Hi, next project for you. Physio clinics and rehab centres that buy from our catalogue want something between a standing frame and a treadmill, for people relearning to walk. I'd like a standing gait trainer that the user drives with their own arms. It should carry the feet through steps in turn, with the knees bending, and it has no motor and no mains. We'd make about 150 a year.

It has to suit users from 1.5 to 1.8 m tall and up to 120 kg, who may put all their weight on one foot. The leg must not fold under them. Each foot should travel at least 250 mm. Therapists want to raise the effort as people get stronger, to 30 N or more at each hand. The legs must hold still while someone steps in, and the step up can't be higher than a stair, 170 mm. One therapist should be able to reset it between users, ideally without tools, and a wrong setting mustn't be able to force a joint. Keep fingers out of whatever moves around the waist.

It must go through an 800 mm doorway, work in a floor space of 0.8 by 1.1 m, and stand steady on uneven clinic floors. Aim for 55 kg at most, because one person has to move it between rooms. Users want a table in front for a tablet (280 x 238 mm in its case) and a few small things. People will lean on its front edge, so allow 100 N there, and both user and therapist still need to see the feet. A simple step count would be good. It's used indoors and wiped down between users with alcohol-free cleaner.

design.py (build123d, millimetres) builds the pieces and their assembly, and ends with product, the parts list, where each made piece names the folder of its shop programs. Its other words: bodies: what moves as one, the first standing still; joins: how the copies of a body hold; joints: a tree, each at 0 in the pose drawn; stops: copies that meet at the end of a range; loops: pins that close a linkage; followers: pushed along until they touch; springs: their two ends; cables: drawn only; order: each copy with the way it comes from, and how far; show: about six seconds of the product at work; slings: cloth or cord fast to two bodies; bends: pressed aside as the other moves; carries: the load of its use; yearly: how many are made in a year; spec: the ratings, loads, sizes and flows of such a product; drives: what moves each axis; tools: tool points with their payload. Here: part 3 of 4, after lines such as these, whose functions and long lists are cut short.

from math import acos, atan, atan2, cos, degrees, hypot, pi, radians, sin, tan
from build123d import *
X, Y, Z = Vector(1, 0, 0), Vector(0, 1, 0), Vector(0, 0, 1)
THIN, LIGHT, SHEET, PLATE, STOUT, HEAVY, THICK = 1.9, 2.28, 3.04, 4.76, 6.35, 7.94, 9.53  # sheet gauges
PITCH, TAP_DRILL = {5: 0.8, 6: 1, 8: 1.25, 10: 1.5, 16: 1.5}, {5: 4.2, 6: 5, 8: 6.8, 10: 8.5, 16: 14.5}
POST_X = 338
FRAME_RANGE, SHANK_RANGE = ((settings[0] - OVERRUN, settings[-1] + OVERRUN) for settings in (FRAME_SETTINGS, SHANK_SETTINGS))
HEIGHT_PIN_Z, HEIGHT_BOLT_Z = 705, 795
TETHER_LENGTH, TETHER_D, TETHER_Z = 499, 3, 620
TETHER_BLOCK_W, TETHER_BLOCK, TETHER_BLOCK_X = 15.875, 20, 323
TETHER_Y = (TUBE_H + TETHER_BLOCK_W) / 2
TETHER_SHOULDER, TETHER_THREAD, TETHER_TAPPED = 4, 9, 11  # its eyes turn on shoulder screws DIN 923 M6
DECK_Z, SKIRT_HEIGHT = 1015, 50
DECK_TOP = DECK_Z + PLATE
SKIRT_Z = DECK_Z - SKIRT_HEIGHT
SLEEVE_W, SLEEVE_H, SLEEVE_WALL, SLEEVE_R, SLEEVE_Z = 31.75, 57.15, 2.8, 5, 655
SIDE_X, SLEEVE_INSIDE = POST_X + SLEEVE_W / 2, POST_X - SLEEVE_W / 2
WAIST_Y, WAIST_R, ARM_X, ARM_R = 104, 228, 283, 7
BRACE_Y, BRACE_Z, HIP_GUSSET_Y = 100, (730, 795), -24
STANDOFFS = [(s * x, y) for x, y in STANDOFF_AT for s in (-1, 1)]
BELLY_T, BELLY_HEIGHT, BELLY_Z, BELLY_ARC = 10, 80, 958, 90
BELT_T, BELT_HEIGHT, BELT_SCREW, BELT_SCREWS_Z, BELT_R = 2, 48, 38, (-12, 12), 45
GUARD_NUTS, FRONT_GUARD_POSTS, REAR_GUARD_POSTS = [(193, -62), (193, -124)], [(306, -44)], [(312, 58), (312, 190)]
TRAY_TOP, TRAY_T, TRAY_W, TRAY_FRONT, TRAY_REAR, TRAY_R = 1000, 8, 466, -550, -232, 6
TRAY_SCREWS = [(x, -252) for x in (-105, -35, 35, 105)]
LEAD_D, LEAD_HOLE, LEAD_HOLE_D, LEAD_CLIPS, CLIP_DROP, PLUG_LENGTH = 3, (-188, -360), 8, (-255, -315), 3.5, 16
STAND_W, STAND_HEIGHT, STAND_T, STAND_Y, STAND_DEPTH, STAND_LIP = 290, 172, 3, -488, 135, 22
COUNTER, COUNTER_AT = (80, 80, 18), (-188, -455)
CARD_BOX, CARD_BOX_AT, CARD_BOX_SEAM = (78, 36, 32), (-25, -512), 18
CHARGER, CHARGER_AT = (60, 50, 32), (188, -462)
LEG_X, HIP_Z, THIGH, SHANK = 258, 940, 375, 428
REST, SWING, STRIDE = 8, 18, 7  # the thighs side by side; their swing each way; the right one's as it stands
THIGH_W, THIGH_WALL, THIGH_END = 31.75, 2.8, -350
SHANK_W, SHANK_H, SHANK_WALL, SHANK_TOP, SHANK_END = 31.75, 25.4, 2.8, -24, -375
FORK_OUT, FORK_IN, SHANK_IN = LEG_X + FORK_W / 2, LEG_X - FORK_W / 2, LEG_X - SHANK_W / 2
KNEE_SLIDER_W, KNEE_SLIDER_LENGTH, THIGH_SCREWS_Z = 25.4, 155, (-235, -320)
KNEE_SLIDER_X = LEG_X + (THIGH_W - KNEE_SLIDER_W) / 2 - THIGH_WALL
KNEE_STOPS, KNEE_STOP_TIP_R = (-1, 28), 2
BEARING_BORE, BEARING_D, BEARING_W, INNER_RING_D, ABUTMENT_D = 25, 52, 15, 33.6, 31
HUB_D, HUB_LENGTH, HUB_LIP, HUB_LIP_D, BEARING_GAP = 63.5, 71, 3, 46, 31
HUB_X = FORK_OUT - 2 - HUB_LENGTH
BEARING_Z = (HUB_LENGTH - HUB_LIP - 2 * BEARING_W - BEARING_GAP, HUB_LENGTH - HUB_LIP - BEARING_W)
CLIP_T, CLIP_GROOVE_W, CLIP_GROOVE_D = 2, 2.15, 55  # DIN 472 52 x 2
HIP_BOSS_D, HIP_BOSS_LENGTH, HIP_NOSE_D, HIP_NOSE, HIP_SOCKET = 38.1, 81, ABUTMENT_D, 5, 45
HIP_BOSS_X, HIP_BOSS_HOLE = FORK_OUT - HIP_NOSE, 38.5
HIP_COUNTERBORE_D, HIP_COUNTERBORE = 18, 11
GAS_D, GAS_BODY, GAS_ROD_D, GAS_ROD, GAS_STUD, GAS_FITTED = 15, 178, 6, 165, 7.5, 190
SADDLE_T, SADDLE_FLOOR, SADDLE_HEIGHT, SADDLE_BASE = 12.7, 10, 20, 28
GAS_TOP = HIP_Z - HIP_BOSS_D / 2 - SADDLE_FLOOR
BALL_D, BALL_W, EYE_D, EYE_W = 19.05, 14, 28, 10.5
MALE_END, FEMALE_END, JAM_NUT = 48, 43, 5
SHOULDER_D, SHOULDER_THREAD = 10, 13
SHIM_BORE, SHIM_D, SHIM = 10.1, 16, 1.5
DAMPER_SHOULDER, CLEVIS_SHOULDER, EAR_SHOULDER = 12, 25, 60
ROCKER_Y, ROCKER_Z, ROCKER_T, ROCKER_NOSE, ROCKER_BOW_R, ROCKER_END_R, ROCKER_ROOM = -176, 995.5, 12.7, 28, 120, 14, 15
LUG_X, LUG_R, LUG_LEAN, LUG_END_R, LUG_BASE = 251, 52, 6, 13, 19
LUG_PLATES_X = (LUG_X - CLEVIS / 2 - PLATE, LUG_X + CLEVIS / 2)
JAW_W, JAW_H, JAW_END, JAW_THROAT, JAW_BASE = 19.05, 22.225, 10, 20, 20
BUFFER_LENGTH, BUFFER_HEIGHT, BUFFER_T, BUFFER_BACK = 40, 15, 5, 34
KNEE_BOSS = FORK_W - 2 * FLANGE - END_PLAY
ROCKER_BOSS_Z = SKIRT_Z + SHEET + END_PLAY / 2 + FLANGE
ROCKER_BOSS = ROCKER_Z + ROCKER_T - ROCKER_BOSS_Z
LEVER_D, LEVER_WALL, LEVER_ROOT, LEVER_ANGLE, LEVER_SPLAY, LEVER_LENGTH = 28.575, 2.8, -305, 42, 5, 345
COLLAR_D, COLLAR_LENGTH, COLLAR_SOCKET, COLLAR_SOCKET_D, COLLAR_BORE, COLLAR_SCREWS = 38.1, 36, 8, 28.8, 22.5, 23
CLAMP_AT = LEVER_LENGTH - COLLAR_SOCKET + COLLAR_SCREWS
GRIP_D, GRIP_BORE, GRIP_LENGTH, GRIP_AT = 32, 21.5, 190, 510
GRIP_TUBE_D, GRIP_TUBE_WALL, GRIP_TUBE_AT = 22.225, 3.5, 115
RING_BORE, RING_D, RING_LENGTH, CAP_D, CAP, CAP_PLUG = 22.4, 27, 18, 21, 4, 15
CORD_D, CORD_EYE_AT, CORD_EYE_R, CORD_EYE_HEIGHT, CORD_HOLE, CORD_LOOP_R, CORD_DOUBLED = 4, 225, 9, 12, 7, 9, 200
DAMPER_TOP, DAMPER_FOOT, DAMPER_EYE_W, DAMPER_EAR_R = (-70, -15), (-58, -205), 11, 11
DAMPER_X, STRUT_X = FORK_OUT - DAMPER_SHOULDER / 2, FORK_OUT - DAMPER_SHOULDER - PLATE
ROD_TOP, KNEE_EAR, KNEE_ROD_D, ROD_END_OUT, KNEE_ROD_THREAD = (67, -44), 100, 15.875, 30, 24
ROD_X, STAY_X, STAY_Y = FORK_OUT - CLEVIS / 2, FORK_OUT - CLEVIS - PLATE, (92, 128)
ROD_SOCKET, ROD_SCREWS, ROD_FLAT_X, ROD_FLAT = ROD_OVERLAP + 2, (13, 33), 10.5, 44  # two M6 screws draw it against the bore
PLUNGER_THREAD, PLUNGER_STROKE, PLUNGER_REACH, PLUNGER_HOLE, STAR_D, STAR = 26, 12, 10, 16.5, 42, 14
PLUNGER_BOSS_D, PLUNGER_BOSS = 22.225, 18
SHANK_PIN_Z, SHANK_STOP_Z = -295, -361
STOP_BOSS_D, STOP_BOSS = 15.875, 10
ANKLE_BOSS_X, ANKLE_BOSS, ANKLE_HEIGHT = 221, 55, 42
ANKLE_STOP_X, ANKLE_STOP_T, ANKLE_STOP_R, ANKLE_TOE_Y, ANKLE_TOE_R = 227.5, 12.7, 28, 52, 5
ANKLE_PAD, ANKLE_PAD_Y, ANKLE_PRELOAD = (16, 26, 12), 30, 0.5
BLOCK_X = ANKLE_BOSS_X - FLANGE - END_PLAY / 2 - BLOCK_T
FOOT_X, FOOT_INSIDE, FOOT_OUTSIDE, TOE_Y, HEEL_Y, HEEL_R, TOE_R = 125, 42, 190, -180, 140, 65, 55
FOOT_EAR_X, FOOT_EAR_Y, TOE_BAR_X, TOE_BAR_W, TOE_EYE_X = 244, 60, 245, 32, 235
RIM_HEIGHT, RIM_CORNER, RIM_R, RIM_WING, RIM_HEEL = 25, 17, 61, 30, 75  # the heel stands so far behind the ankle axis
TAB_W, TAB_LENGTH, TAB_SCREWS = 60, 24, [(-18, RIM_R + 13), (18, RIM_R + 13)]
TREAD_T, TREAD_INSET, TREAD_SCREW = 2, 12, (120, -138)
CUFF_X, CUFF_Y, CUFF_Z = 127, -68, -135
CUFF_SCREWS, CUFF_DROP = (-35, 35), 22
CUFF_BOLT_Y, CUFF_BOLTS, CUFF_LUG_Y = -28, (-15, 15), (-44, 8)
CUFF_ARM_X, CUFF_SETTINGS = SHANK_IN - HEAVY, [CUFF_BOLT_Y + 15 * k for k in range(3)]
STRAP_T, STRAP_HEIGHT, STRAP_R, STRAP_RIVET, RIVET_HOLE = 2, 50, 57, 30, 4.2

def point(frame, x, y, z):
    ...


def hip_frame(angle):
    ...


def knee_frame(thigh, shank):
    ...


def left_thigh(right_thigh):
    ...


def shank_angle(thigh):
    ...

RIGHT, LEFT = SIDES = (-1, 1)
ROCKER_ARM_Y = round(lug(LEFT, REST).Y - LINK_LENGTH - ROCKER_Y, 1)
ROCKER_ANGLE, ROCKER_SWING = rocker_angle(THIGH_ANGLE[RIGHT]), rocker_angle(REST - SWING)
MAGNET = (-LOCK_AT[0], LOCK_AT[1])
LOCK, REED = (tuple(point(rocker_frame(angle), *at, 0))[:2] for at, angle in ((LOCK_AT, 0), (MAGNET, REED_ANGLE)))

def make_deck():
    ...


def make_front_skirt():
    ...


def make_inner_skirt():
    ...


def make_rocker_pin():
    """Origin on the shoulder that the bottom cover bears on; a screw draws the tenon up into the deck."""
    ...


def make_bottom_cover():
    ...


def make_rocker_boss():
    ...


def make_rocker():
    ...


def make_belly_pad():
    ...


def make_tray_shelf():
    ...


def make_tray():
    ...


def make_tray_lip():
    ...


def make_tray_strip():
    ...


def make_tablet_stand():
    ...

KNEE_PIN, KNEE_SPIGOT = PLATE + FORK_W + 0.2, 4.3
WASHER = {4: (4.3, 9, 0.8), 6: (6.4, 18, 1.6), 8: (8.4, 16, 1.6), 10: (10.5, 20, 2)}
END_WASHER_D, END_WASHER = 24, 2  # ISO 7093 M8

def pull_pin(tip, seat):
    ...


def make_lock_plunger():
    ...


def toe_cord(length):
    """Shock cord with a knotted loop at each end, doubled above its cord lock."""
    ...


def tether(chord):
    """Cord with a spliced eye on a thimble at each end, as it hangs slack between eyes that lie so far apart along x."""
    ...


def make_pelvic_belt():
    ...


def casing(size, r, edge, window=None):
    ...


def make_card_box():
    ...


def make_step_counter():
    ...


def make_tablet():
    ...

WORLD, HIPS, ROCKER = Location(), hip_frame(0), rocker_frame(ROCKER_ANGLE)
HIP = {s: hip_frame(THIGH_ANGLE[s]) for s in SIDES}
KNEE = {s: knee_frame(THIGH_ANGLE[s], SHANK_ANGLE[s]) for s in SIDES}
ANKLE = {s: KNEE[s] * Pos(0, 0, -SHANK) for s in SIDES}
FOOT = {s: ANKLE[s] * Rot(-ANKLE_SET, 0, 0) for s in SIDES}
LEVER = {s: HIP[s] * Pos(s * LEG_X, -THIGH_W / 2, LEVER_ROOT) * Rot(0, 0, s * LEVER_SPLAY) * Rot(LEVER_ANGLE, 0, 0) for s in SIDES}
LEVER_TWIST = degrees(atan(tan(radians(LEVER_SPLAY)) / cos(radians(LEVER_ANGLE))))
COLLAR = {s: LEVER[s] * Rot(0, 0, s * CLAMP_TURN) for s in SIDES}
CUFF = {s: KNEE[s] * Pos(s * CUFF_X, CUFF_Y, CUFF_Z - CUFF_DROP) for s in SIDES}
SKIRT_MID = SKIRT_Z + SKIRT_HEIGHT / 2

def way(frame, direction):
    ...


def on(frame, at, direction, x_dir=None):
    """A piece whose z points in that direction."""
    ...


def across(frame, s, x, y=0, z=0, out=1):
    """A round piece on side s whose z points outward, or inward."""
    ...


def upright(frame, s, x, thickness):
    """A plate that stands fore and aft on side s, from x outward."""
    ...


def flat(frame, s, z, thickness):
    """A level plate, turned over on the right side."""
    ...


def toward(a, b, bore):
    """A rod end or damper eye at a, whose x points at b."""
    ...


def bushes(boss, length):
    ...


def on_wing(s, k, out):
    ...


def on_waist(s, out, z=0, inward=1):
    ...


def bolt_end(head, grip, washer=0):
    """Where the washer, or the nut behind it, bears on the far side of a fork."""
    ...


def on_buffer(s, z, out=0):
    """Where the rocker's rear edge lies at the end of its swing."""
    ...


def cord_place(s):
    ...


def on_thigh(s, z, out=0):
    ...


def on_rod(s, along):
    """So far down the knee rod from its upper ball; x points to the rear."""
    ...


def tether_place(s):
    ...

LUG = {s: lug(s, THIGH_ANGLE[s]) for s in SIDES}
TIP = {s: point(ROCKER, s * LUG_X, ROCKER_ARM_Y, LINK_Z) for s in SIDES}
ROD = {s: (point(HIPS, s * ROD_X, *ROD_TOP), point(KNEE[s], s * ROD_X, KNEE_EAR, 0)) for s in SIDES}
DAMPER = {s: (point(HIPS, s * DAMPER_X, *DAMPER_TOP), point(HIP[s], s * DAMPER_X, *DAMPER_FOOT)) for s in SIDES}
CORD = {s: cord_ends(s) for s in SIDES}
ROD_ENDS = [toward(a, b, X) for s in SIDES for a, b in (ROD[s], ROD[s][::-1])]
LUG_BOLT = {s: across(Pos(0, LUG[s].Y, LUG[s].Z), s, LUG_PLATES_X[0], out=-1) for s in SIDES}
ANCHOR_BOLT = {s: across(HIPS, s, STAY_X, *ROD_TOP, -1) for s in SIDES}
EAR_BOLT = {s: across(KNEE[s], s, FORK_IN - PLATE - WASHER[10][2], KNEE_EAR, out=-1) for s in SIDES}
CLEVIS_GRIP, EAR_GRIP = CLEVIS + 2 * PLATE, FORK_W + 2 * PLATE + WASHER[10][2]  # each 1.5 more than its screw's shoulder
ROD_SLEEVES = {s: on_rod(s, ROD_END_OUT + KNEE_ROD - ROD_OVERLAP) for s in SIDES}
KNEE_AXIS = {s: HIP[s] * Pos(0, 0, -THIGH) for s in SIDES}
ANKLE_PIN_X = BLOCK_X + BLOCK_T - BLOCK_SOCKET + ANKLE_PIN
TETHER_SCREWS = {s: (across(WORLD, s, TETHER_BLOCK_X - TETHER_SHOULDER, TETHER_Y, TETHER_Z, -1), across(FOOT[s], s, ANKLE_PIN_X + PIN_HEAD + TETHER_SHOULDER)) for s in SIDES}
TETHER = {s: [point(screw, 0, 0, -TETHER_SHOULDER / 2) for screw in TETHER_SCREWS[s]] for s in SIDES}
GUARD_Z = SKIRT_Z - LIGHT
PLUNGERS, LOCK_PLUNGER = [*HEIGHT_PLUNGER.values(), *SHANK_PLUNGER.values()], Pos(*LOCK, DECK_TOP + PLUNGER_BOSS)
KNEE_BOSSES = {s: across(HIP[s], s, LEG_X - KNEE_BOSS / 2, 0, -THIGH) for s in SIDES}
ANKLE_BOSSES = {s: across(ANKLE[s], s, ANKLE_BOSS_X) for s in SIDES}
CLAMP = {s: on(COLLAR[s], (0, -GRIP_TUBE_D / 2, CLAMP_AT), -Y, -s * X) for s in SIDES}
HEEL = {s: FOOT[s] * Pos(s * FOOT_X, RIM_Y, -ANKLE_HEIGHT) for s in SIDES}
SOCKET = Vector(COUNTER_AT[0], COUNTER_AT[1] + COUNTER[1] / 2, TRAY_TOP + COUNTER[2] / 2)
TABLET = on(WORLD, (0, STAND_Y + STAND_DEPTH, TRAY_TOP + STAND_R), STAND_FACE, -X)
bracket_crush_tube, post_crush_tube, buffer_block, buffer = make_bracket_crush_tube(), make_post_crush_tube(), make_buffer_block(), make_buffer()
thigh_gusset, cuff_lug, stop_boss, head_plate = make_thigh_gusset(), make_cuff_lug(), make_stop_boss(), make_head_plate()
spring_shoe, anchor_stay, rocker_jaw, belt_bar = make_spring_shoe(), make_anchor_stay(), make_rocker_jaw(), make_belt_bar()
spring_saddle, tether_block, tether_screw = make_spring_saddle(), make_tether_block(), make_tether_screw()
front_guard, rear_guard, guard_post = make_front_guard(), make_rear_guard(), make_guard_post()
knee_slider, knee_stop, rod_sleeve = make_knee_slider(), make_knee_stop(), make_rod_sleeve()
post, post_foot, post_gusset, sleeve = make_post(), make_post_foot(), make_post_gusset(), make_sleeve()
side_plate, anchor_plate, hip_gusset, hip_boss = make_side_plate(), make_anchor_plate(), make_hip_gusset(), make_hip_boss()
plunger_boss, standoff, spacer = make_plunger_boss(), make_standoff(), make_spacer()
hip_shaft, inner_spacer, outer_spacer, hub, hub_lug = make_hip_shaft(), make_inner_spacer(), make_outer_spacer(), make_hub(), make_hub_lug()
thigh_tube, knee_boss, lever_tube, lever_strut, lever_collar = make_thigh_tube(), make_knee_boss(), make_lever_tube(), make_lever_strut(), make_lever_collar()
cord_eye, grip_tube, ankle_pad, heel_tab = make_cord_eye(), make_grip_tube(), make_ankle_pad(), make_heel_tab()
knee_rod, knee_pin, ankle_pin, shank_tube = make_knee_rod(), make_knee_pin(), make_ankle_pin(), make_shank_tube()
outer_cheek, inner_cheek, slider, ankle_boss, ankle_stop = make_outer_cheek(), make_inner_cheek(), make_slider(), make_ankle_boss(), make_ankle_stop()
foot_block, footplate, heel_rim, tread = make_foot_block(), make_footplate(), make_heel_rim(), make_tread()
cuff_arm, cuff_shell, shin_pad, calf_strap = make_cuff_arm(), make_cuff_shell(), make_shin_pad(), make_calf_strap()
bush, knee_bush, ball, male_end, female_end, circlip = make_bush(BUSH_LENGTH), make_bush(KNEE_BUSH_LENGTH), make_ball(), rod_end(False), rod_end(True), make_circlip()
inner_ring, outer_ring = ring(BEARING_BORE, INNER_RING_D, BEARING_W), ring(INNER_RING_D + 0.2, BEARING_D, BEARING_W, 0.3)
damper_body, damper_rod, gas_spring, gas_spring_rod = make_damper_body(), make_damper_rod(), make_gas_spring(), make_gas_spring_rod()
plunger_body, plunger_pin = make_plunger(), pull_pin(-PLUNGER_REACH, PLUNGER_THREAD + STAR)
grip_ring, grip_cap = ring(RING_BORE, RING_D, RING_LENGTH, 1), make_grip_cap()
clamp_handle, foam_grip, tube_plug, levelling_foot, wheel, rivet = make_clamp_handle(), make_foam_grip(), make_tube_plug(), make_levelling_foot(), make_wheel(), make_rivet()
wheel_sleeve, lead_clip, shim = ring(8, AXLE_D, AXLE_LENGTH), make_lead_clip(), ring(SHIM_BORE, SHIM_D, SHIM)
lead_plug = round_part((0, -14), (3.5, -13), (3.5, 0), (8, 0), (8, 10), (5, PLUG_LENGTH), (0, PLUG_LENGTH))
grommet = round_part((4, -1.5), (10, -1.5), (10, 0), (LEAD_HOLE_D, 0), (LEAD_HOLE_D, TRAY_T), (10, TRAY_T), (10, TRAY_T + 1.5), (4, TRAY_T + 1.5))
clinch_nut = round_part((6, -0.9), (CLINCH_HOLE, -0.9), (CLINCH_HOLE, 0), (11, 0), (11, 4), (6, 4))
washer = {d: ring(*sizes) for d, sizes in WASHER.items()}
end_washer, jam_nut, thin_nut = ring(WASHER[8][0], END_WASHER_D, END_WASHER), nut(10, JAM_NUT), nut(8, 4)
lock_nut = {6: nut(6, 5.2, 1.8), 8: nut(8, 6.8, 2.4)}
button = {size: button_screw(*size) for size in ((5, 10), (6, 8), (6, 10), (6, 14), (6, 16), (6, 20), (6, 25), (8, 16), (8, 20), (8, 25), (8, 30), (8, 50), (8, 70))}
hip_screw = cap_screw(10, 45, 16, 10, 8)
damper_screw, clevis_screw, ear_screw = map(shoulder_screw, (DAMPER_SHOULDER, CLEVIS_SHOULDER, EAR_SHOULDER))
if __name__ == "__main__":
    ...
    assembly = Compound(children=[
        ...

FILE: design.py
        *[upright(Pos(0, 0, GAS_TOP), s, POST_X - SADDLE_T / 2, SADDLE_T) * spring_saddle for s in SIDES],  # Spring saddle
        *[across(WORLD, s, TETHER_BLOCK_X, TETHER_Y, TETHER_Z) * tether_block for s in SIDES],  # Tether block
        *[on(WORLD, (s * POST_X, -SLEEVE_H / 2, HEIGHT_BOLT_Z), -Y) * stop_boss for s in SIDES],  # Sleeve boss
        *[on(WORLD, (s * POST_X, -SLEEVE_H / 2 - STOP_BOSS, HEIGHT_BOLT_Z), -Y) * button[6, 16] for s in SIDES],  # Height bolt
        *[Pos(s * POST_X, 0, SLEEVE_Z) * sleeve for s in SIDES],  # Sleeve
        Pos(0, 0, DECK_Z) * make_deck(),  # Deck-1
        Pos(0, 0, SKIRT_MID) * make_front_skirt(),  # Front skirt-1
        Pos(0, 0, SKIRT_MID) * make_inner_skirt(),  # Inner skirt-1
        *[upright(HIPS, s, SIDE_X, LIGHT) * side_plate for s in SIDES],  # Side plate
        *[upright(HIPS, s, FORK_OUT, PLATE) * anchor_plate for s in SIDES],  # Anchor plate
        *[upright(HIPS, s, STAY_X, PLATE) * anchor_stay for s in SIDES],  # Anchor stay
        *[on(HIPS, (s * (FORK_OUT + PLATE), HIP_GUSSET_Y + s * PLATE / 2, 0), -s * Y, s * X) * hip_gusset for s in SIDES],  # Hip gusset
        *[on(HIPS, (s * HIP_BOSS_X, 0, 0), s * X, -Z) * hip_boss for s in SIDES],  # Hip boss
        *[on(WORLD, (s * POST_X, SLEEVE_H / 2, HEIGHT_PIN_Z), Y) * plunger_boss for s in SIDES],  # Plunger boss
        Pos(*LOCK, DECK_TOP) * plunger_boss,  # Lock boss-1
        *[place * plunger_body for place in PLUNGERS],  # Plunger
        *[place * plunger_pin for place in PLUNGERS],  # Plunger pin
        LOCK_PLUNGER * make_lock_plunger(),  # Lock plunger-1
        LOCK_PLUNGER * Pos(0, 0, PLUNGER_STROKE) * pull_pin(-PLUNGER_THREAD - PLUNGER_STROKE, 8),  # Lock pin-1
        *[Pos(x, y, SKIRT_Z + SHEET) * standoff for x, y in STANDOFFS],  # Standoff
        *[on_buffer(s, DECK_Z, BUFFER_T) * buffer_block for s in SIDES],  # Buffer block
        *[on_buffer(s, ROCKER_Z + ROCKER_T / 2) * buffer for s in SIDES],  # Buffer
        Pos(0, ROCKER_Y, SKIRT_Z + SHEET) * make_rocker_pin(),  # Rocker pin-1
        ROCKER * Pos(0, 0, ROCKER_Z) * make_rocker(),  # Rocker-1
        *[on(ROCKER, (s * LUG_X, ROCKER_ARM_Y, ROCKER_Z), Z, (s * LUG_X, ROCKER_ARM_Y, 0)) * rocker_jaw for s in SIDES],  # Rocker jaw
        ROCKER * Pos(0, 0, ROCKER_BOSS_Z) * make_rocker_boss(),  # Rocker boss-1
        *[place * bush for place in bushes(ROCKER * Pos(0, 0, ROCKER_BOSS_Z), ROCKER_BOSS)],  # Rocker bush
        ROCKER * Pos(*MAGNET, ROCKER_Z - 3) * Cylinder(3, 3, align=(Align.CENTER, Align.CENTER, Align.MIN)),  # Magnet-1
        Pos(0, 0, SKIRT_Z) * make_bottom_cover(),  # Bottom cover-1
        *[on(WORLD, (x, y, SKIRT_Z), -Z) * button[8, 16] for x, y in STANDOFFS],  # Cover screw
        *[Pos(s * x, y, SKIRT_Z + SHEET) * clinch_nut for s in SIDES for x, y in GUARD_NUTS],  # Cover nut
        *[Pos(s * x, y, SKIRT_Z) * guard_post for s in SIDES for x, y in FRONT_GUARD_POSTS + REAR_GUARD_POSTS],  # Guard post
        *[flat(WORLD, s, GUARD_Z, LIGHT) * front_guard for s in SIDES],  # Front guard
        *[on(WORLD, (s * x, y, GUARD_Z), -Z) * button[6, 10] for s in SIDES for x, y in GUARD_NUTS + FRONT_GUARD_POSTS],  # Front guard screw
        *[flat(WORLD, s, GUARD_Z, LIGHT) * rear_guard for s in SIDES],  # Rear guard
        *[on(WORLD, (s * x, y, GUARD_Z), -Z) * button[6, 10] for s in SIDES for x, y in REAR_GUARD_POSTS],  # Rear guard screw
        on(WORLD, (0, ROCKER_Y, SKIRT_Z), -Z) * end_washer,  # Rocker washer-1
        on(WORLD, (0, ROCKER_Y, SKIRT_Z - END_WASHER), -Z) * button[8, 16],  # Rocker screw-1
        Pos(0, ROCKER_Y, DECK_TOP) * end_washer,  # Deck washer-1
        Pos(0, ROCKER_Y, DECK_TOP + END_WASHER) * button[8, 16],  # Deck screw-1
        Pos(*REED, ROCKER_Z - 7) * Cylinder(4, 40, align=(Align.CENTER, Align.CENTER, Align.MAX)),  # Reed switch-1
        *[Pos(*REED, z) * thin_nut for z in (SKIRT_Z + SHEET, SKIRT_Z - 4)],  # Reed nut
        Pos(0, WAIST_Y, BELLY_Z + BELLY_HEIGHT / 2) * Rot(0, 0, -90 - BELLY_ARC / 2) * make_belly_pad(),  # Belly pad-1
        Pos(0, 0, SKIRT_MID) * make_pelvic_belt(),  # Pelvic belt-1
        *[on_waist(s, BELT_T) * belt_bar for s in SIDES],  # Belt bar
        *[on_waist(s, 2 * BELT_T + PLATE, z) * washer[6] for s in SIDES for z in BELT_SCREWS_Z],  # Belt washer
        *[on_waist(s, 2 * BELT_T + PLATE + WASHER[6][2], z) * button[6, 25] for s in SIDES for z in BELT_SCREWS_Z],  # Belt screw
        *[on_waist(s, -SHEET, z, -1) * lock_nut[6] for s in SIDES for z in BELT_SCREWS_Z],  # Belt nut
        Pos(0, 0, TRAY_TOP - TRAY_T - STOUT) * make_tray_shelf(),  # Tray shelf-1
        Pos(0, 0, TRAY_TOP - TRAY_T) * make_tray(),  # Tray-1
        on(WORLD, (0, TRAY_FRONT + TRAY_T, TRAY_TOP), -Y, X) * make_tray_lip(),  # Tray lip-1
        Pos(0, TRAY_SCREWS[0][1], TRAY_TOP) * make_tray_strip(),  # Tray strip-1
        *[Pos(x, y, TRAY_TOP + PLATE) * button[6, 20] for x, y in TRAY_SCREWS],  # Tray screw
        on(WORLD, (0, STAND_Y, TRAY_TOP), X, Y) * make_tablet_stand(),  # Tablet stand-1
        TABLET * make_tablet(),  # Tablet-1
        Pos(*COUNTER_AT, TRAY_TOP) * make_step_counter(),  # Step counter-1
        on(WORLD, SOCKET, Y) * lead_plug,  # Lead plug-1
        Pos(*LEAD_HOLE, TRAY_TOP - TRAY_T) * grommet,  # Grommet-1
        *[Pos(LEAD_HOLE[0], y, TRAY_TOP - TRAY_T) * lead_clip for y in LEAD_CLIPS],  # Lead clip
        Pos(*CARD_BOX_AT, TRAY_TOP) * make_card_box(),  # Card box-1
        Pos(*CHARGER_AT, TRAY_TOP) * casing(CHARGER, 14, 8),  # Power bank-1
        *[across(HIPS, s, HUB_X + BEARING_Z[0]) * hip_shaft for s in SIDES],  # Hip shaft
        *[across(HIPS, s, HIP_BOSS_X + HIP_BOSS_LENGTH - HIP_COUNTERBORE) * hip_screw for s in SIDES],  # Hip screw
        *[across(HIPS, s, HUB_X + z) * inner_ring for s in SIDES for z in BEARING_Z],  # Bearing inner ring
        *[across(HIP[s], s, HUB_X + z) * outer_ring for s in SIDES for z in BEARING_Z],  # Bearing outer ring
        *[across(HIPS, s, HUB_X + BEARING_Z[0] + BEARING_W) * inner_spacer for s in SIDES],  # Inner spacer
        *[across(HIP[s], s, HUB_X + BEARING_Z[0] + BEARING_W) * outer_spacer for s in SIDES],  # Outer spacer
        *[across(HIP[s], s, HUB_X + BEARING_Z[0] - CLIP_T) * circlip for s in SIDES],  # Circlip
        *[across(HIP[s], s, HUB_X) * hub for s in SIDES],  # Hub
        *[upright(HIP[s] * Rot(-LUG_LEAN, 0, 0), s, x, PLATE) * hub_lug for s in SIDES for x in LUG_PLATES_X],  # Hub lug
        *[on(HIP[s], (s * LEG_X, 0, 0), Z, s * X) * thigh_tube for s in SIDES],  # Thigh tube
        *[on(KNEE_AXIS[s], (s * KNEE_SLIDER_X, 0, 0), Z, s * X) * knee_slider for s in SIDES],  # Knee slider
        *[on_thigh(s, z) * washer[8] for s in SIDES for z in THIGH_SCREWS_Z],  # Thigh washer
        *[on_thigh(s, z, WASHER[8][2]) * button[8, 16] for s in SIDES for z in THIGH_SCREWS_Z],  # Thigh screw

        *[upright(KNEE_AXIS[s] * Rot(sum(KNEE_STOPS) / 2, 0, 0), s, LEG_X - THICK / 2, THICK) * knee_stop for s in SIDES],  # Knee stop
        *[on(HIP[s], (s * (LEG_X - THIGH_W / 2), s * PLATE / 2, -HUB_D / 2), -s * Y, s * X) * thigh_gusset for s in SIDES],  # Thigh gusset
        *[KNEE_BOSSES[s] * knee_boss for s in SIDES],  # Knee boss
        *[place * knee_bush for s in SIDES for place in bushes(KNEE_BOSSES[s], KNEE_BOSS)],  # Knee bush
        *[LEVER[s] * Rot(0, 0, -s * LEVER_TWIST) * lever_tube for s in SIDES],  # Lever tube
        *[upright(HIP[s], s, STRUT_X, PLATE) * lever_strut for s in SIDES],  # Lever strut
        *[COLLAR[s] * Pos(0, 0, LEVER_LENGTH - COLLAR_SOCKET) * lever_collar for s in SIDES],  # Lever collar
        *[on(LEVER[s], (-PLATE / 2, -LEVER_D / 2, CORD_EYE_AT), X, Z) * cord_eye for s in SIDES],  # Lever eye
        *[on(COLLAR[s], (COLLAR_D / 2, 0, CLAMP_AT), X) * button[5, 10] for s in SIDES],  # Grip stop screw
        *[CLAMP[s] * clamp_handle for s in SIDES],  # Clamp handle
        *[COLLAR[s] * Pos(0, 0, GRIP_TUBE_AT) * grip_tube for s in SIDES],  # Grip tube
        *[LEVER[s] * Pos(0, 0, GRIP_AT - RING_LENGTH) * grip_ring for s in SIDES],  # Grip ring
        *[LEVER[s] * Pos(0, 0, GRIP_AT) * foam_grip for s in SIDES],  # Foam grip
        *[LEVER[s] * Pos(0, 0, GRIP_AT + GRIP_LENGTH) * grip_cap for s in SIDES],  # Grip cap
        *[toward(LUG[s], TIP[s], X) * female_end for s in SIDES],  # Link female end
        *[on(WORLD, LUG[s], X) * ball for s in SIDES],  # Lug ball
        *[toward(TIP[s], LUG[s], Z) * male_end for s in SIDES],  # Link male end
        *[Pos(TIP[s]) * ball for s in SIDES],  # Rocker ball
        *[on(toward(LUG[s], TIP[s], X), FEMALE_END * X, X) * jam_nut for s in SIDES],  # Link nut
        *[LUG_BOLT[s] * clevis_screw for s in SIDES],  # Lug bolt
        *[across(Pos(0, LUG[s].Y, LUG[s].Z), s, LUG_X + k * BALL_W / 2, out=k) * shim for s in SIDES for k in SIDES],  # Lug shim
        *[bolt_end(LUG_BOLT[s], CLEVIS_GRIP) * washer[8] for s in SIDES],  # Lug end washer
        *[bolt_end(LUG_BOLT[s], CLEVIS_GRIP, WASHER[8][2]) * lock_nut[8] for s in SIDES],  # Lug nut
        *[on(ROCKER, (s * LUG_X, ROCKER_ARM_Y, ROCKER_Z - JAW_H), -Z) * clevis_screw for s in SIDES],  # Link screw
        *[toward(*DAMPER[s], X) * damper_body for s in SIDES],  # Damper
        *[toward(*DAMPER[s][::-1], X) * damper_rod for s in SIDES],  # Damper rod
        *[across(HIPS, s, FORK_OUT - DAMPER_SHOULDER, *DAMPER_TOP, -1) * damper_screw for s in SIDES],  # Damper top screw
        *[across(HIPS, s, FORK_OUT + PLATE, *DAMPER_TOP) * thin_nut for s in SIDES],  # Damper top nut
        *[across(HIP[s], s, FORK_OUT, *DAMPER_FOOT) * damper_screw for s in SIDES],  # Damper foot screw
        *[across(HIP[s], s, STRUT_X, *DAMPER_FOOT, -1) * thin_nut for s in SIDES],  # Damper nut
        *[on_rod(s, ROD_END_OUT) * knee_rod for s in SIDES],  # Knee rod
        *[ROD_SLEEVES[s] * rod_sleeve for s in SIDES],  # Rod sleeve
        *[on(ROD_SLEEVES[s], (ROD_FLAT_X, 0, z), X) * button[6, 16] for s in SIDES for z in ROD_SCREWS],  # Rod screw
        *[place * male_end for place in ROD_ENDS],  # Knee rod end
        *[on(place, (ROD_END_OUT - JAM_NUT) * X, X) * jam_nut for place in ROD_ENDS],  # Knee rod nut
        *[on(WORLD, at, X) * ball for s in SIDES for at in ROD[s]],  # Knee rod ball
        *[ANCHOR_BOLT[s] * clevis_screw for s in SIDES],  # Anchor bolt
        *[across(HIPS, s, ROD_X + k * BALL_W / 2, *ROD_TOP, k) * shim for s in SIDES for k in SIDES],  # Anchor shim
        *[bolt_end(ANCHOR_BOLT[s], CLEVIS_GRIP) * washer[8] for s in SIDES],  # Anchor washer
        *[bolt_end(ANCHOR_BOLT[s], CLEVIS_GRIP, WASHER[8][2]) * lock_nut[8] for s in SIDES],  # Anchor nut
        *[across(KNEE[s], s, FORK_IN, KNEE_EAR) * spacer for s in SIDES],  # Ear spacer
        *[across(KNEE[s], s, FORK_OUT - SHIM, KNEE_EAR) * shim for s in SIDES],  # Ear shim
        *[across(KNEE[s], s, FORK_IN - PLATE, KNEE_EAR, out=-1) * washer[10] for s in SIDES],  # Ear head washer
        *[EAR_BOLT[s] * ear_screw for s in SIDES],  # Ear bolt
        *[bolt_end(EAR_BOLT[s], EAR_GRIP) * washer[8] for s in SIDES],  # Ear washer
        *[bolt_end(EAR_BOLT[s], EAR_GRIP, WASHER[8][2]) * lock_nut[8] for s in SIDES],  # Ear nut
        *[KNEE[s] * Pos(s * LEG_X, 0, 0) * shank_tube for s in SIDES],  # Shank tube
        *[on(KNEE[s], (s * LEG_X, k * SHANK_H / 2, 0), k * Y, -k * X) * head_plate for s in SIDES for k in SIDES],  # Head plate
        *[upright(KNEE[s] * Pos(0, 0, CUFF_Z), s, CUFF_ARM_X, HEAVY) * cuff_lug for s in SIDES],  # Cuff lug
        *[on(KNEE[s], (s * LEG_X, SHANK_H / 2, SHANK_STOP_Z), Y) * stop_boss for s in SIDES],  # Stop boss
        *[upright(KNEE[s], s, FORK_OUT, PLATE) * outer_cheek for s in SIDES],  # Outer cheek
        *[upright(KNEE[s], s, FORK_IN - PLATE, PLATE) * inner_cheek for s in SIDES],  # Inner cheek
        *[on(KNEE[s], (s * LEG_X, SHANK_H / 2, SHANK_PIN_Z), Y) * plunger_boss for s in SIDES],  # Shank boss
        *[across(KNEE[s], s, FORK_IN + KNEE_PIN, out=-1) * knee_pin for s in SIDES],  # Knee pin
        *[across(KNEE[s], s, FORK_IN - PLATE, out=-1) * end_washer for s in SIDES],  # Knee washer
        *[across(KNEE[s], s, FORK_IN - PLATE - END_WASHER, out=-1) * button[8, 16] for s in SIDES],  # Knee screw
        *[on(KNEE[s], (s * LEG_X, SHANK_H / 2 + STOP_BOSS, SHANK_STOP_Z), Y) * button[6, 16] for s in SIDES],  # Slider stop screw
        *[KNEE[s] * Pos(s * CUFF_ARM_X, 0, CUFF_Z) * Rot(0, 90 - s * 90, 0) * cuff_arm for s in SIDES],  # Cuff arm
        *[across(KNEE[s], s, SHANK_IN, CUFF_BOLT_Y, CUFF_Z + z) * button[8, 25] for s in SIDES for z in CUFF_BOLTS],  # Cuff bolt
        *[across(KNEE[s], s, CUFF_ARM_X - STOUT, CUFF_BOLT_Y, CUFF_Z + z, -1) * lock_nut[8] for s in SIDES for z in CUFF_BOLTS],  # Cuff nut
        *[CUFF[s] * cuff_shell for s in SIDES],  # Cuff shell
        *[on(CUFF[s], (x, THIN, CUFF_DROP), Y) * clinch_nut for s in SIDES for x in CUFF_SCREWS],  # Clinch nut
        *[on(CUFF[s], (x, -STOUT, CUFF_DROP), -Y) * button[6, 14] for s in SIDES for x in CUFF_SCREWS],  # Cuff screw
        *[CUFF[s] * shin_pad for s in SIDES],  # Shin pad
        *[CUFF[s] * calf_strap for s in SIDES],  # Calf strap
        *[on_wing(s, k, STRAP_T) * washer[4] for s in SIDES for k in SIDES],  # Strap washer
        *[on_wing(s, k, STRAP_T + WASHER[4][2]) * rivet for s in SIDES for k in SIDES],  # Strap rivet
        *[ANKLE[s] * Pos(s * LEG_X, 0, 0) * slider for s in SIDES],  # Slider
        *[ANKLE_BOSSES[s] * ankle_boss for s in SIDES],  # Ankle boss
        *[upright(FOOT[s], s, ANKLE_STOP_X, ANKLE_STOP_T) * ankle_stop for s in SIDES],  # Ankle stop
        *[FOOT[s] * Pos(s * (ANKLE_STOP_X + ANKLE_STOP_T / 2), k * ANKLE_PAD_Y, -ANKLE_HEIGHT) * ankle_pad for s in SIDES for k in SIDES],  # Ankle pad
        *[place * bush for s in SIDES for place in bushes(ANKLE_BOSSES[s], ANKLE_BOSS)],  # Ankle bush
        *[flat(FOOT[s], s, -ANKLE_HEIGHT - HEAVY, HEAVY) * footplate for s in SIDES],  # Footplate
        *[on(FOOT[s], (s * BLOCK_X, 0, 0), s * X, s * Y) * foot_block for s in SIDES],  # Foot block
        *[HEEL[s] * Pos(0, 0, RIM_HEIGHT / 2) * heel_rim for s in SIDES],  # Heel rim
        *[HEEL[s] * heel_tab for s in SIDES],  # Heel tab
        *[HEEL[s] * Pos(*at, SHEET) * button[6, 10] for s in SIDES for at in TAB_SCREWS],  # Heel screw
        *[upright(FOOT[s] * Pos(0, TOE_Y + TOE_BAR_W / 2, -ANKLE_HEIGHT), s, TOE_EYE_X - PLATE / 2, PLATE) * cord_eye for s in SIDES],  # Toe eye
        *[flat(FOOT[s], s, -ANKLE_HEIGHT, TREAD_T) * tread for s in SIDES],  # Tread
        *[FOOT[s] * Pos(s * TREAD_SCREW[0], TREAD_SCREW[1], TREAD_T - ANKLE_HEIGHT) * button[6, 8] for s in SIDES],  # Tread screw
        *[across(FOOT[s], s, ANKLE_PIN_X, out=-1) * ankle_pin for s in SIDES],  # Ankle pin
        *[across(FOOT[s], s, BLOCK_X, out=-1) * button[8, 20] for s in SIDES],  # Ankle screw
        cord_place(RIGHT) * toe_cord((CORD[RIGHT][1] - CORD[RIGHT][0]).length),  # Right toe cord-1
        cord_place(LEFT) * toe_cord((CORD[LEFT][1] - CORD[LEFT][0]).length),  # Left toe cord-1
        *[place * tether_screw for s in SIDES for place in TETHER_SCREWS[s]],  # Tether screw
        tether_place(RIGHT) * tether((TETHER[RIGHT][1] - TETHER[RIGHT][0]).length),  # Right tether-1
        tether_place(LEFT) * tether((TETHER[LEFT][1] - TETHER[LEFT][0]).length),  # Left tether-1
    ])


# ---------------------------------------------------------------- product
BLACK, GREY = "black paint", "#38393c paint"
S235, S355, STAINLESS, ALLOY, FREE = "mild steel S235", "structural steel S355", "stainless steel 304", "alloy steel 42CrMo4", "free-cutting steel 11SMnPb30"
NAME = {RIGHT: "right", LEFT: "left"}
NUMBER = {RIGHT: 1, LEFT: 2}


def made(material, finish, *names):
    return {name: {"folder": name.lower().replace(" ", "_"), "material": material, "finish": finish} for name in names}


def bought(what, *names, **more):
    return {name: {"bought": what, **more} for name in names}


def plated(what, *names):
    return bought(what, *names, finish="zinc steel")


def thread(male, d, pitch, start, end):
    return [{"male": male, "d": d, "pitch": pitch, "from": start, "to": end}]


def of(s, *names, each=1):
    """The copies of these pieces on side s."""
    return [f"{name}-{(NUMBER[s] - 1) * each + k + 1}" for name in names for k in range(each)]


def one(s, name):
    return f"{name}-{NUMBER[s]}"


def every(name, count=2):
    return [f"{name}-{k + 1}" for k in range(count)]


def join(s, how, *chain):
    """Joins each piece of the chain to the next, on side s; a numbered name is that copy."""
    copies = [name if name[-1].isdigit() else one(s, name) for name in chain]
    return [[a, b, how] for a, b in zip(copies, copies[1:])]


def put(copies, direction=None, travel=60, **more):
    step = {"put": [copies] if isinstance(copies, str) else copies, **more}
    return step if direction is None else {**step, "from": direction, "travel": travel}


def group(name, *steps):
    return {"group": name, "steps": list(steps)}


def span(low, high, drawn):
    return [round(low - drawn, 2), round(high - drawn, 2)]


def hinge(name, fixed, moves, at, axis=-X, **more):
    return {"name": name, "type": "hinge", "on": fixed, "moves": moves, "at": at, "axis": axis, **more}


def slide(name, fixed, moves, at, axis, **more):
    return {"name": name, "type": "slide", "on": fixed, "moves": moves, "at": at, "axis": axis, **more}


def plunger(name, fixed, k):
    """Slackened by its star grip, then pulled by its knob."""
    at, axis = PLUNGERS[k - 1].position, way(PLUNGERS[k - 1], Z)
    return [{"name": f"{name} clamp", "type": "screw", "on": fixed, "moves": f"{name} clamp", "at": at, "axis": axis, "pitch": PITCH[16], "range": [0, 5400], "comes_out": True},
            slide(f"{name} pin", f"{name} clamp", f"{name} pin", at, axis, range=(0, PLUNGER_STROKE), holds_by=[f"Plunger-{k}", f"Plunger pin-{k}"])]


def released(*names):
    return {f"{name} {part}": value for name in names for part, value in (("clamp", 180), ("pin", PLUNGER_STROKE))}


def shouldered(shoulder, *names):
    return bought(f"shoulder screw ISO 7379 10 x {shoulder} M8", *names, material="steel", finish="blackened steel",
                  threads=thread(True, 8, 1.25, [0, 0, -shoulder], [0, 0, -shoulder - SHOULDER_THREAD]))


def fit_plunger(k):
    return put([f"Plunger-{k}", f"Plunger pin-{k}"], way(PLUNGERS[k - 1], Z), 45)


def hanging(top, foot):
    return degrees(atan2(top.Y - foot.Y, top.Z - foot.Z))


def rod_angle(thigh):
    return hanging(point(HIPS, 0, *ROD_TOP), point(knee_frame(thigh, shank_angle(thigh)), 0, KNEE_EAR, 0))


def damper_angle(thigh):
    return hanging(point(HIPS, 0, *DAMPER_TOP), point(hip_frame(thigh), 0, *DAMPER_FOOT))


THIGH_BACK, THIGH_FRONT = REST - SWING, left_thigh(REST - SWING)
KNEE_BEND = [t - shank_angle(t) for t in (THIGH_BACK, THIGH_FRONT)]
ROD_END_THREAD = thread(True, 10, 1.5, [MALE_END - 29, 0, 0], [MALE_END, 0, 0])

pieces = {
    **made(S235, BLACK, "Rail", "Rail cap", "Wheel bracket", "Post", "Post gusset", "Sleeve", "Hip gusset", "Bottom cover",
           "Tray shelf", "Tether block", "Guard post"),
    **made(S355, BLACK, "Lever strut"),
    **made(S235, BLACK, "Ankle stop", "Heel rim", "Heel tab", "Cuff shell", "Buffer block", "Thigh gusset", "Bracket crush tube", "Post crush tube"),
    **made(S355, GREY, "Deck", "Front skirt", "Inner skirt"),
    **made(S355, BLACK, "Cross tube", "Post foot", "Side plate", "Hip boss", "Plunger boss", "Sleeve boss", "Standoff", "Rocker", "Rocker jaw", "Rocker boss", "Hub", "Thigh tube", "Knee boss", "Lever tube", "Lever collar",
           "Slider", "Ankle boss", "Footplate", "Foot block", "Anchor plate", "Anchor stay", "Cuff arm", "Hub lug", "Knee slider", "Knee stop"),
    **{name: {"folder": "cord_eye", "material": S235, "finish": BLACK} for name in ("Lever eye", "Toe eye")},
    "Lock boss": {"folder": "plunger_boss", "material": S355, "finish": BLACK},
    "Spring seat": {"folder": "bracket_crush_tube", "material": S235, "finish": BLACK},
    "Ear spacer": {"folder": "spacer", "material": FREE, "finish": "zinc steel"},
    **made(STAINLESS, "stainless steel", "Shank tube", "Head plate", "Outer cheek", "Inner cheek", "Shank boss", "Stop boss", "Cuff lug"),
    **made(ALLOY, "blackened steel", "Hip shaft", "Knee pin", "Ankle pin"),
    **made(S355, "blackened steel", "Inner spacer", "Outer spacer", "Grip tube", "Rocker pin"),
    **made(S235, "zinc steel", "Spring shoe", "Spring saddle", "Belt bar"),
    **made("aluminium 6061-T6", GREY, "Knee rod", "Rod sleeve"),
    **made("aluminium 6061-T6", "aluminium", "Tray strip"),
    **made("aluminium 5052-H32", BLACK, "Front guard", "Rear guard"),
    **made("acrylic", "clear", "Tray", "Tray lip"),
    **made("bamboo", "bamboo", "Tablet stand"),
    **made("foam", "black foam", "Shin pad", "Belly pad"),
    **made("rubber EPDM", "black rubber", "Tread"),
    **made("rubber NBR", "black rubber", "Buffer", "Ankle pad"),
    **bought("ribbed tube plug 25.4 x 50.8", "Tube plug", material="HDPE", finish="black plastic"),
    **bought("rivet nut M10", "Rivet nut", material="steel", finish="zinc steel", threads=thread(False, 10, 1.5, [0, 0, -1.5], [0, 0, 17])),
    **bought("levelling foot 40, M10 x 32, rubber sole", "Levelling foot", material="steel", finish="black plastic", grams=45, threads=thread(True, 10, 1.5, [0, 0, 12], [0, 0, 44])),
    **bought("transport wheel 50 x 20 with axle sleeve", "Wheel", material="PA6", finish="light grey plastic"),
    **bought("transport wheel 50 x 20 with axle sleeve", "Wheel sleeve", material="steel", finish="zinc steel"),
    **bought("index plunger M16 x 1.5, pin 10, stroke 12, with rest position", "Lock plunger", material="steel", finish="blackened steel", threads=thread(True, 16, 1.5, [0, 0, 0], [0, 0, -PLUNGER_THREAD])),
    **bought("index plunger M16 x 1.5, pin 10, stroke 12, with rest position", "Lock pin", material="steel", finish="black plastic", grams=38),
    **bought("clamping index plunger M16 x 1.5, pin 10, stroke 12, with rest position", "Plunger", material="steel", finish="black plastic", grams=55,
             threads=thread(True, 16, 1.5, [0, 0, 0], [0, 0, PLUNGER_THREAD])),
    **bought("clamping index plunger M16 x 1.5, pin 10, stroke 12, with rest position", "Plunger pin", material="steel", finish="black plastic", grams=40),
    **bought("gas spring 6/15, stroke 150, 230 N, M6 studs", "Gas spring", material="steel", finish=BLACK, grams=100, threads=thread(True, 6, 1, [0, 0, 0], [0, 0, GAS_STUD])),
    **bought("gas spring 6/15, stroke 150, 230 N, M6 studs", "Gas spring rod", material="steel", finish="chrome", threads=thread(True, 6, 1, [0, 0, 0], [0, 0, -GAS_STUD])),
    **bought("flanged plain bush 20 x 23 x 11.5, bronze backed, PTFE lined", "Rocker bush", "Ankle bush", material="phosphor bronze", finish="bronze"),
    **bought("flanged plain bush 20 x 23 x 21.5, bronze backed, PTFE lined", "Knee bush", material="phosphor bronze", finish="bronze"),
    **bought("BEARING 6205", "Bearing inner ring", "Bearing outer ring"),
    **bought("circlip DIN 472 52 x 2", "Circlip", material="spring steel", finish="blackened steel", flexible=True),
    **bought("rod end ISO 12240-4 M10 female", "Link female end", material="steel", finish="zinc steel", threads=thread(False, 10, 1.5, [FEMALE_END, 0, 0], [FEMALE_END - 21, 0, 0])),
    **bought("rod end ISO 12240-4 M10 female", "Lug ball", material="steel", finish="chrome"),
    **bought("rod end ISO 12240-4 M10 male", "Link male end", "Knee rod end", material="steel", finish="zinc steel", threads=ROD_END_THREAD),
    **bought("rod end ISO 12240-4 M10 male", "Rocker ball", "Knee rod ball", material="steel", finish="chrome"),
    **bought("hydraulic damper, double acting, stroke 50, eyes 157 to 207 apart, adjustable 50 to 400 N", "Damper", material="steel", finish=BLACK, grams=260),
    **bought("hydraulic damper, double acting, stroke 50, eyes 157 to 207 apart, adjustable 50 to 400 N", "Damper rod", material="steel", finish="chrome"),
    **shouldered(DAMPER_SHOULDER, "Damper top screw", "Damper foot screw"),
    **shouldered(CLEVIS_SHOULDER, "Link screw", "Lug bolt", "Anchor bolt"),
    **shouldered(EAR_SHOULDER, "Ear bolt"),
    **bought("shim ring DIN 988 10 x 16 x 1.5", "Lug shim", "Anchor shim", "Ear shim", material="spring steel", finish="blackened steel"),
    **bought(f"pre-stretched HMPE cord 3, 8 kN, with spliced thimble eyes {TETHER_LENGTH} apart", "Right tether", "Left tether", material="fabric", finish="black fabric", grams=10),
    **bought("shoulder screw DIN 923 M6 x 4", "Tether screw", material="steel", finish="blackened steel",
             threads=thread(True, 6, 1, [0, 0, -TETHER_SHOULDER], [0, 0, -TETHER_SHOULDER - TETHER_THREAD])),
    **bought("adjustable clamp handle M8 x 16 with a brass tip, 45 long", "Clamp handle", material="zinc", finish="chrome", threads=thread(True, 8, 1.25, [0, 0, 0], [0, 0, 16])),
    **bought("foam handle grip 32 x 190 for a 22.2 bar", "Foam grip", material="foam", finish="black foam", grams=25),
    **bought("grip end ring for a 22.2 bar", "Grip ring", material="ABS", finish="chrome"),
    **bought("bar end plug 15", "Grip cap", material="ABS", finish="chrome"),
    **bought("PVC-coated webbing strap 50 with plain buckle", "Calf strap", material="fabric", finish="black plastic", grams=45),
    **bought("pelvic belt 48 with plain buckle and sewn end loops, PVC-coated webbing, padded with skinned foam, 5 kN", "Pelvic belt", material="fabric", finish="black plastic", grams=320),
    **bought("elastic shock cord 4 with cord lock, 480 long at rest, 30 N at half as long again", "Right toe cord", "Left toe cord", material="rubber", finish="#857d6e rubber", grams=22),
    **bought("large washer ISO 7093 M8", "Bracket washer", "Post washer", "Rocker washer", "Deck washer", "Knee washer", material="steel", finish="zinc steel"),
    **bought("reed switch, barrel M8 x 40, 10 W, with lead", "Reed switch", material="brass", finish="nickel", grams=14, threads=thread(True, 8, 1.25, [0, 0, 0], [0, 0, -40])),
    **bought("jack plug 3.5, moulded on the reed switch's lead", "Lead plug", material="PVC", finish="white plastic"),
    **bought("split grommet 4 for a hole of 8", "Grommet", material="rubber EPDM", finish="light grey rubber"),
    **bought("self-adhesive cable clip 3", "Lead clip", material="PA6", finish="white plastic"),
    **bought("large washer ISO 7093 M6", "Belt washer", material="steel", finish="zinc steel"),
    **bought("LCD step counter 3 V with its two AAA cells", "Step counter", material="ABS", finish="white plastic", grams=90),
    **bought("tablet in a rubber case", "Tablet", material="TPE", finish="#2a2b2d plastic", grams=750, prop=True),
    **bought("box of cards", "Card box", material="card", finish="#d9d9dc plastic", grams=70, prop=True),
    **bought("power bank 5 V", "Power bank", material="ABS", finish="black plastic", grams=150, prop=True),
    **bought("MAGNET 6x3", "Magnet"),
    **bought("CLINCH M6", "Clinch nut", "Cover nut"),
    **bought("RIVET 4x4.7", "Strap rivet"),
    **bought("ISO4762 M10x45", "Hip screw"),
    # Each screw in a tapped hole goes in with medium thread locker, but for those that set the thighs and rods; each bolt has a lock nut.
    # The tray's screws have a dry nylon patch instead: liquid locker crazes acrylic.
    **plated("ISO7380 M5x10", "Grip stop screw"),
    **plated("ISO7380 M6x8", "Tread screw"),
    **plated("ISO7380 M6x10", "Heel screw", "Front guard screw", "Rear guard screw"),
    **plated("ISO7380 M6x14", "Cuff screw"),
    **plated("ISO7380 M6x16", "Height bolt", "Slider stop screw", "Rod screw"),
    **plated("ISO7380 M6x20", "Tray screw"),
    **plated("ISO7380 M6x25", "Belt screw"),
    **plated("ISO7380 M8x16", "Cover screw", "Rocker screw", "Deck screw", "Knee screw", "Thigh screw"),
    **plated("ISO7380 M8x20", "Ankle screw"),
    **plated("ISO7380 M8x25", "Cuff bolt"),
    **plated("ISO7380 M8x30", "Wheel screw"),
    **plated("ISO7380 M8x50", "Bracket bolt"),
    **plated("ISO7380 M8x70", "Post bolt"),
    **plated("ISO7089 M4", "Strap washer"),
    **plated("ISO7089 M8", "Wheel washer", "Lug end washer", "Anchor washer", "Ear washer", "Thigh washer"),
    **plated("ISO7089 M10", "Ear head washer"),
    **plated("ISO4035 M8", "Reed nut", "Damper top nut", "Damper nut"),
    **plated("ISO4035 M10", "Foot nut", "Link nut", "Knee rod nut"),
    **plated("ISO7040 M6", "Belt nut"),
    **plated("ISO7040 M8", "Bracket nut", "Post nut", "Cuff nut", "Lug nut", "Anchor nut", "Ear nut"),
}
pieces["Plunger boss"]["threads"] = pieces["Shank boss"]["threads"] = pieces["Lock boss"]["threads"] = thread(False, 16, 1.5, [0, 0, 0], [0, 0, PLUNGER_BOSS])

bodies = {
    "base": every("Rail"),
    "waist frame": [
        *(f"{name}-1" for name in ("Deck", "Front skirt", "Inner skirt", "Lock boss", "Lock plunger", "Rocker pin", "Deck washer", "Deck screw", "Bottom cover", "Rocker washer", "Rocker screw", "Reed switch",
                                   "Belly pad", "Pelvic belt", "Tray shelf", "Tray", "Tray lip", "Tray strip", "Tablet stand", "Tablet", "Step counter", "Lead plug", "Grommet", "Card box", "Power bank")),
        *(c for s in SIDES for c in of(s, "Sleeve", "Sleeve boss", "Height bolt", "Front guard", "Rear guard", "Plunger boss", "Side plate", "Anchor plate", "Anchor stay", "Hip gusset", "Hip boss", "Buffer block", "Buffer",
                                       "Lead clip", "Reed nut", "Belt bar", "Hip shaft", "Hip screw", "Inner spacer", "Damper top screw", "Damper top nut", "Anchor bolt", "Anchor washer", "Anchor nut")),
        *(c for name in ("Standoff", "Cover screw", "Tray screw", "Belt washer", "Belt screw", "Belt nut", "Bearing inner ring", "Cover nut", "Rear guard screw", "Anchor shim") for c in every(name, 4)),
        *every("Guard post", 6), *every("Front guard screw", 6), "Knee rod ball-1", "Knee rod ball-3"],
    "rocker": ["Rocker-1", "Rocker boss-1", "Magnet-1", *(c for s in SIDES for c in of(s, "Rocker jaw", "Rocker bush", "Rocker ball", "Link screw"))],
    "leg lock": ["Lock pin-1"],
}
joints = [
    # The gas springs all but float the empty frame. It slides on both posts and is pinned and clamped to each; one is named
    slide("frame height", "base", "waist frame", [-POST_X, 0, HEIGHT_PIN_Z], Z, range=FRAME_RANGE, after=released("right height", "left height"), holds_by=["Plunger pin-1", "Post-1"]),
    # The rocker and the knees are led by their rods, and so by the hands on the levers
    hinge("rocker", "waist frame", "rocker", [0, ROCKER_Y, ROCKER_Z], Z, range=span(-ROCKER_SWING, ROCKER_SWING, ROCKER_ANGLE), holds_by="hand"),
    slide("leg lock", "waist frame", "leg lock", LOCK_PLUNGER.position, Z, range=(-PLUNGER_STROKE, 0), after={"right hip": STRIDE}, holds_by=["Lock plunger-1", "Lock pin-1"]),
]
stops = [
    {"joint": "frame height", "at": end, "between": ["Height bolt-1", "Post-1"]} for end in FRAME_RANGE] + [
    {"joint": "rocker", "at": round(s * ROCKER_SWING - ROCKER_ANGLE, 2), "between": ["Rocker-1", one(s, "Buffer")]} for s in SIDES]
joins = [
    *join(LEFT, "weld", "Front skirt-1", "Deck-1", "Inner skirt-1"), *join(LEFT, "weld", "Tray shelf-1", "Front skirt-1"), *join(LEFT, "weld", "Deck-1", "Lock boss-1"),
    *([standoff, "Deck-1", "weld"] for standoff in (*every("Standoff", 4), *every("Guard post", 6))),
    *([nut, "Bottom cover-1", "press"] for nut in every("Cover nut", 4)),
    ["Rocker-1", "Rocker boss-1", "weld"], ["Magnet-1", "Rocker-1", "glue"], ["Belly pad-1", "Inner skirt-1", "glue"], ["Tray lip-1", "Tray-1", "glue"],
    *([clip, "Tray-1", "glue"] for clip in every("Lead clip")),
    ["Step counter-1", "Tray-1", "rests"],  # on moulded mushroom-head dots, which soak up no cleaner, so that it lifts off for new cells
    ["Lead plug-1", "Step counter-1", "press"],  # held by the socket's contact springs
    *([f"{name}-1", "Tray-1", "rests"] for name in ("Tablet stand", "Card box", "Power bank")), ["Tablet-1", "Tablet stand-1", "rests"],
]
loops, followers, springs, bends, slings = [], [], [], [], []
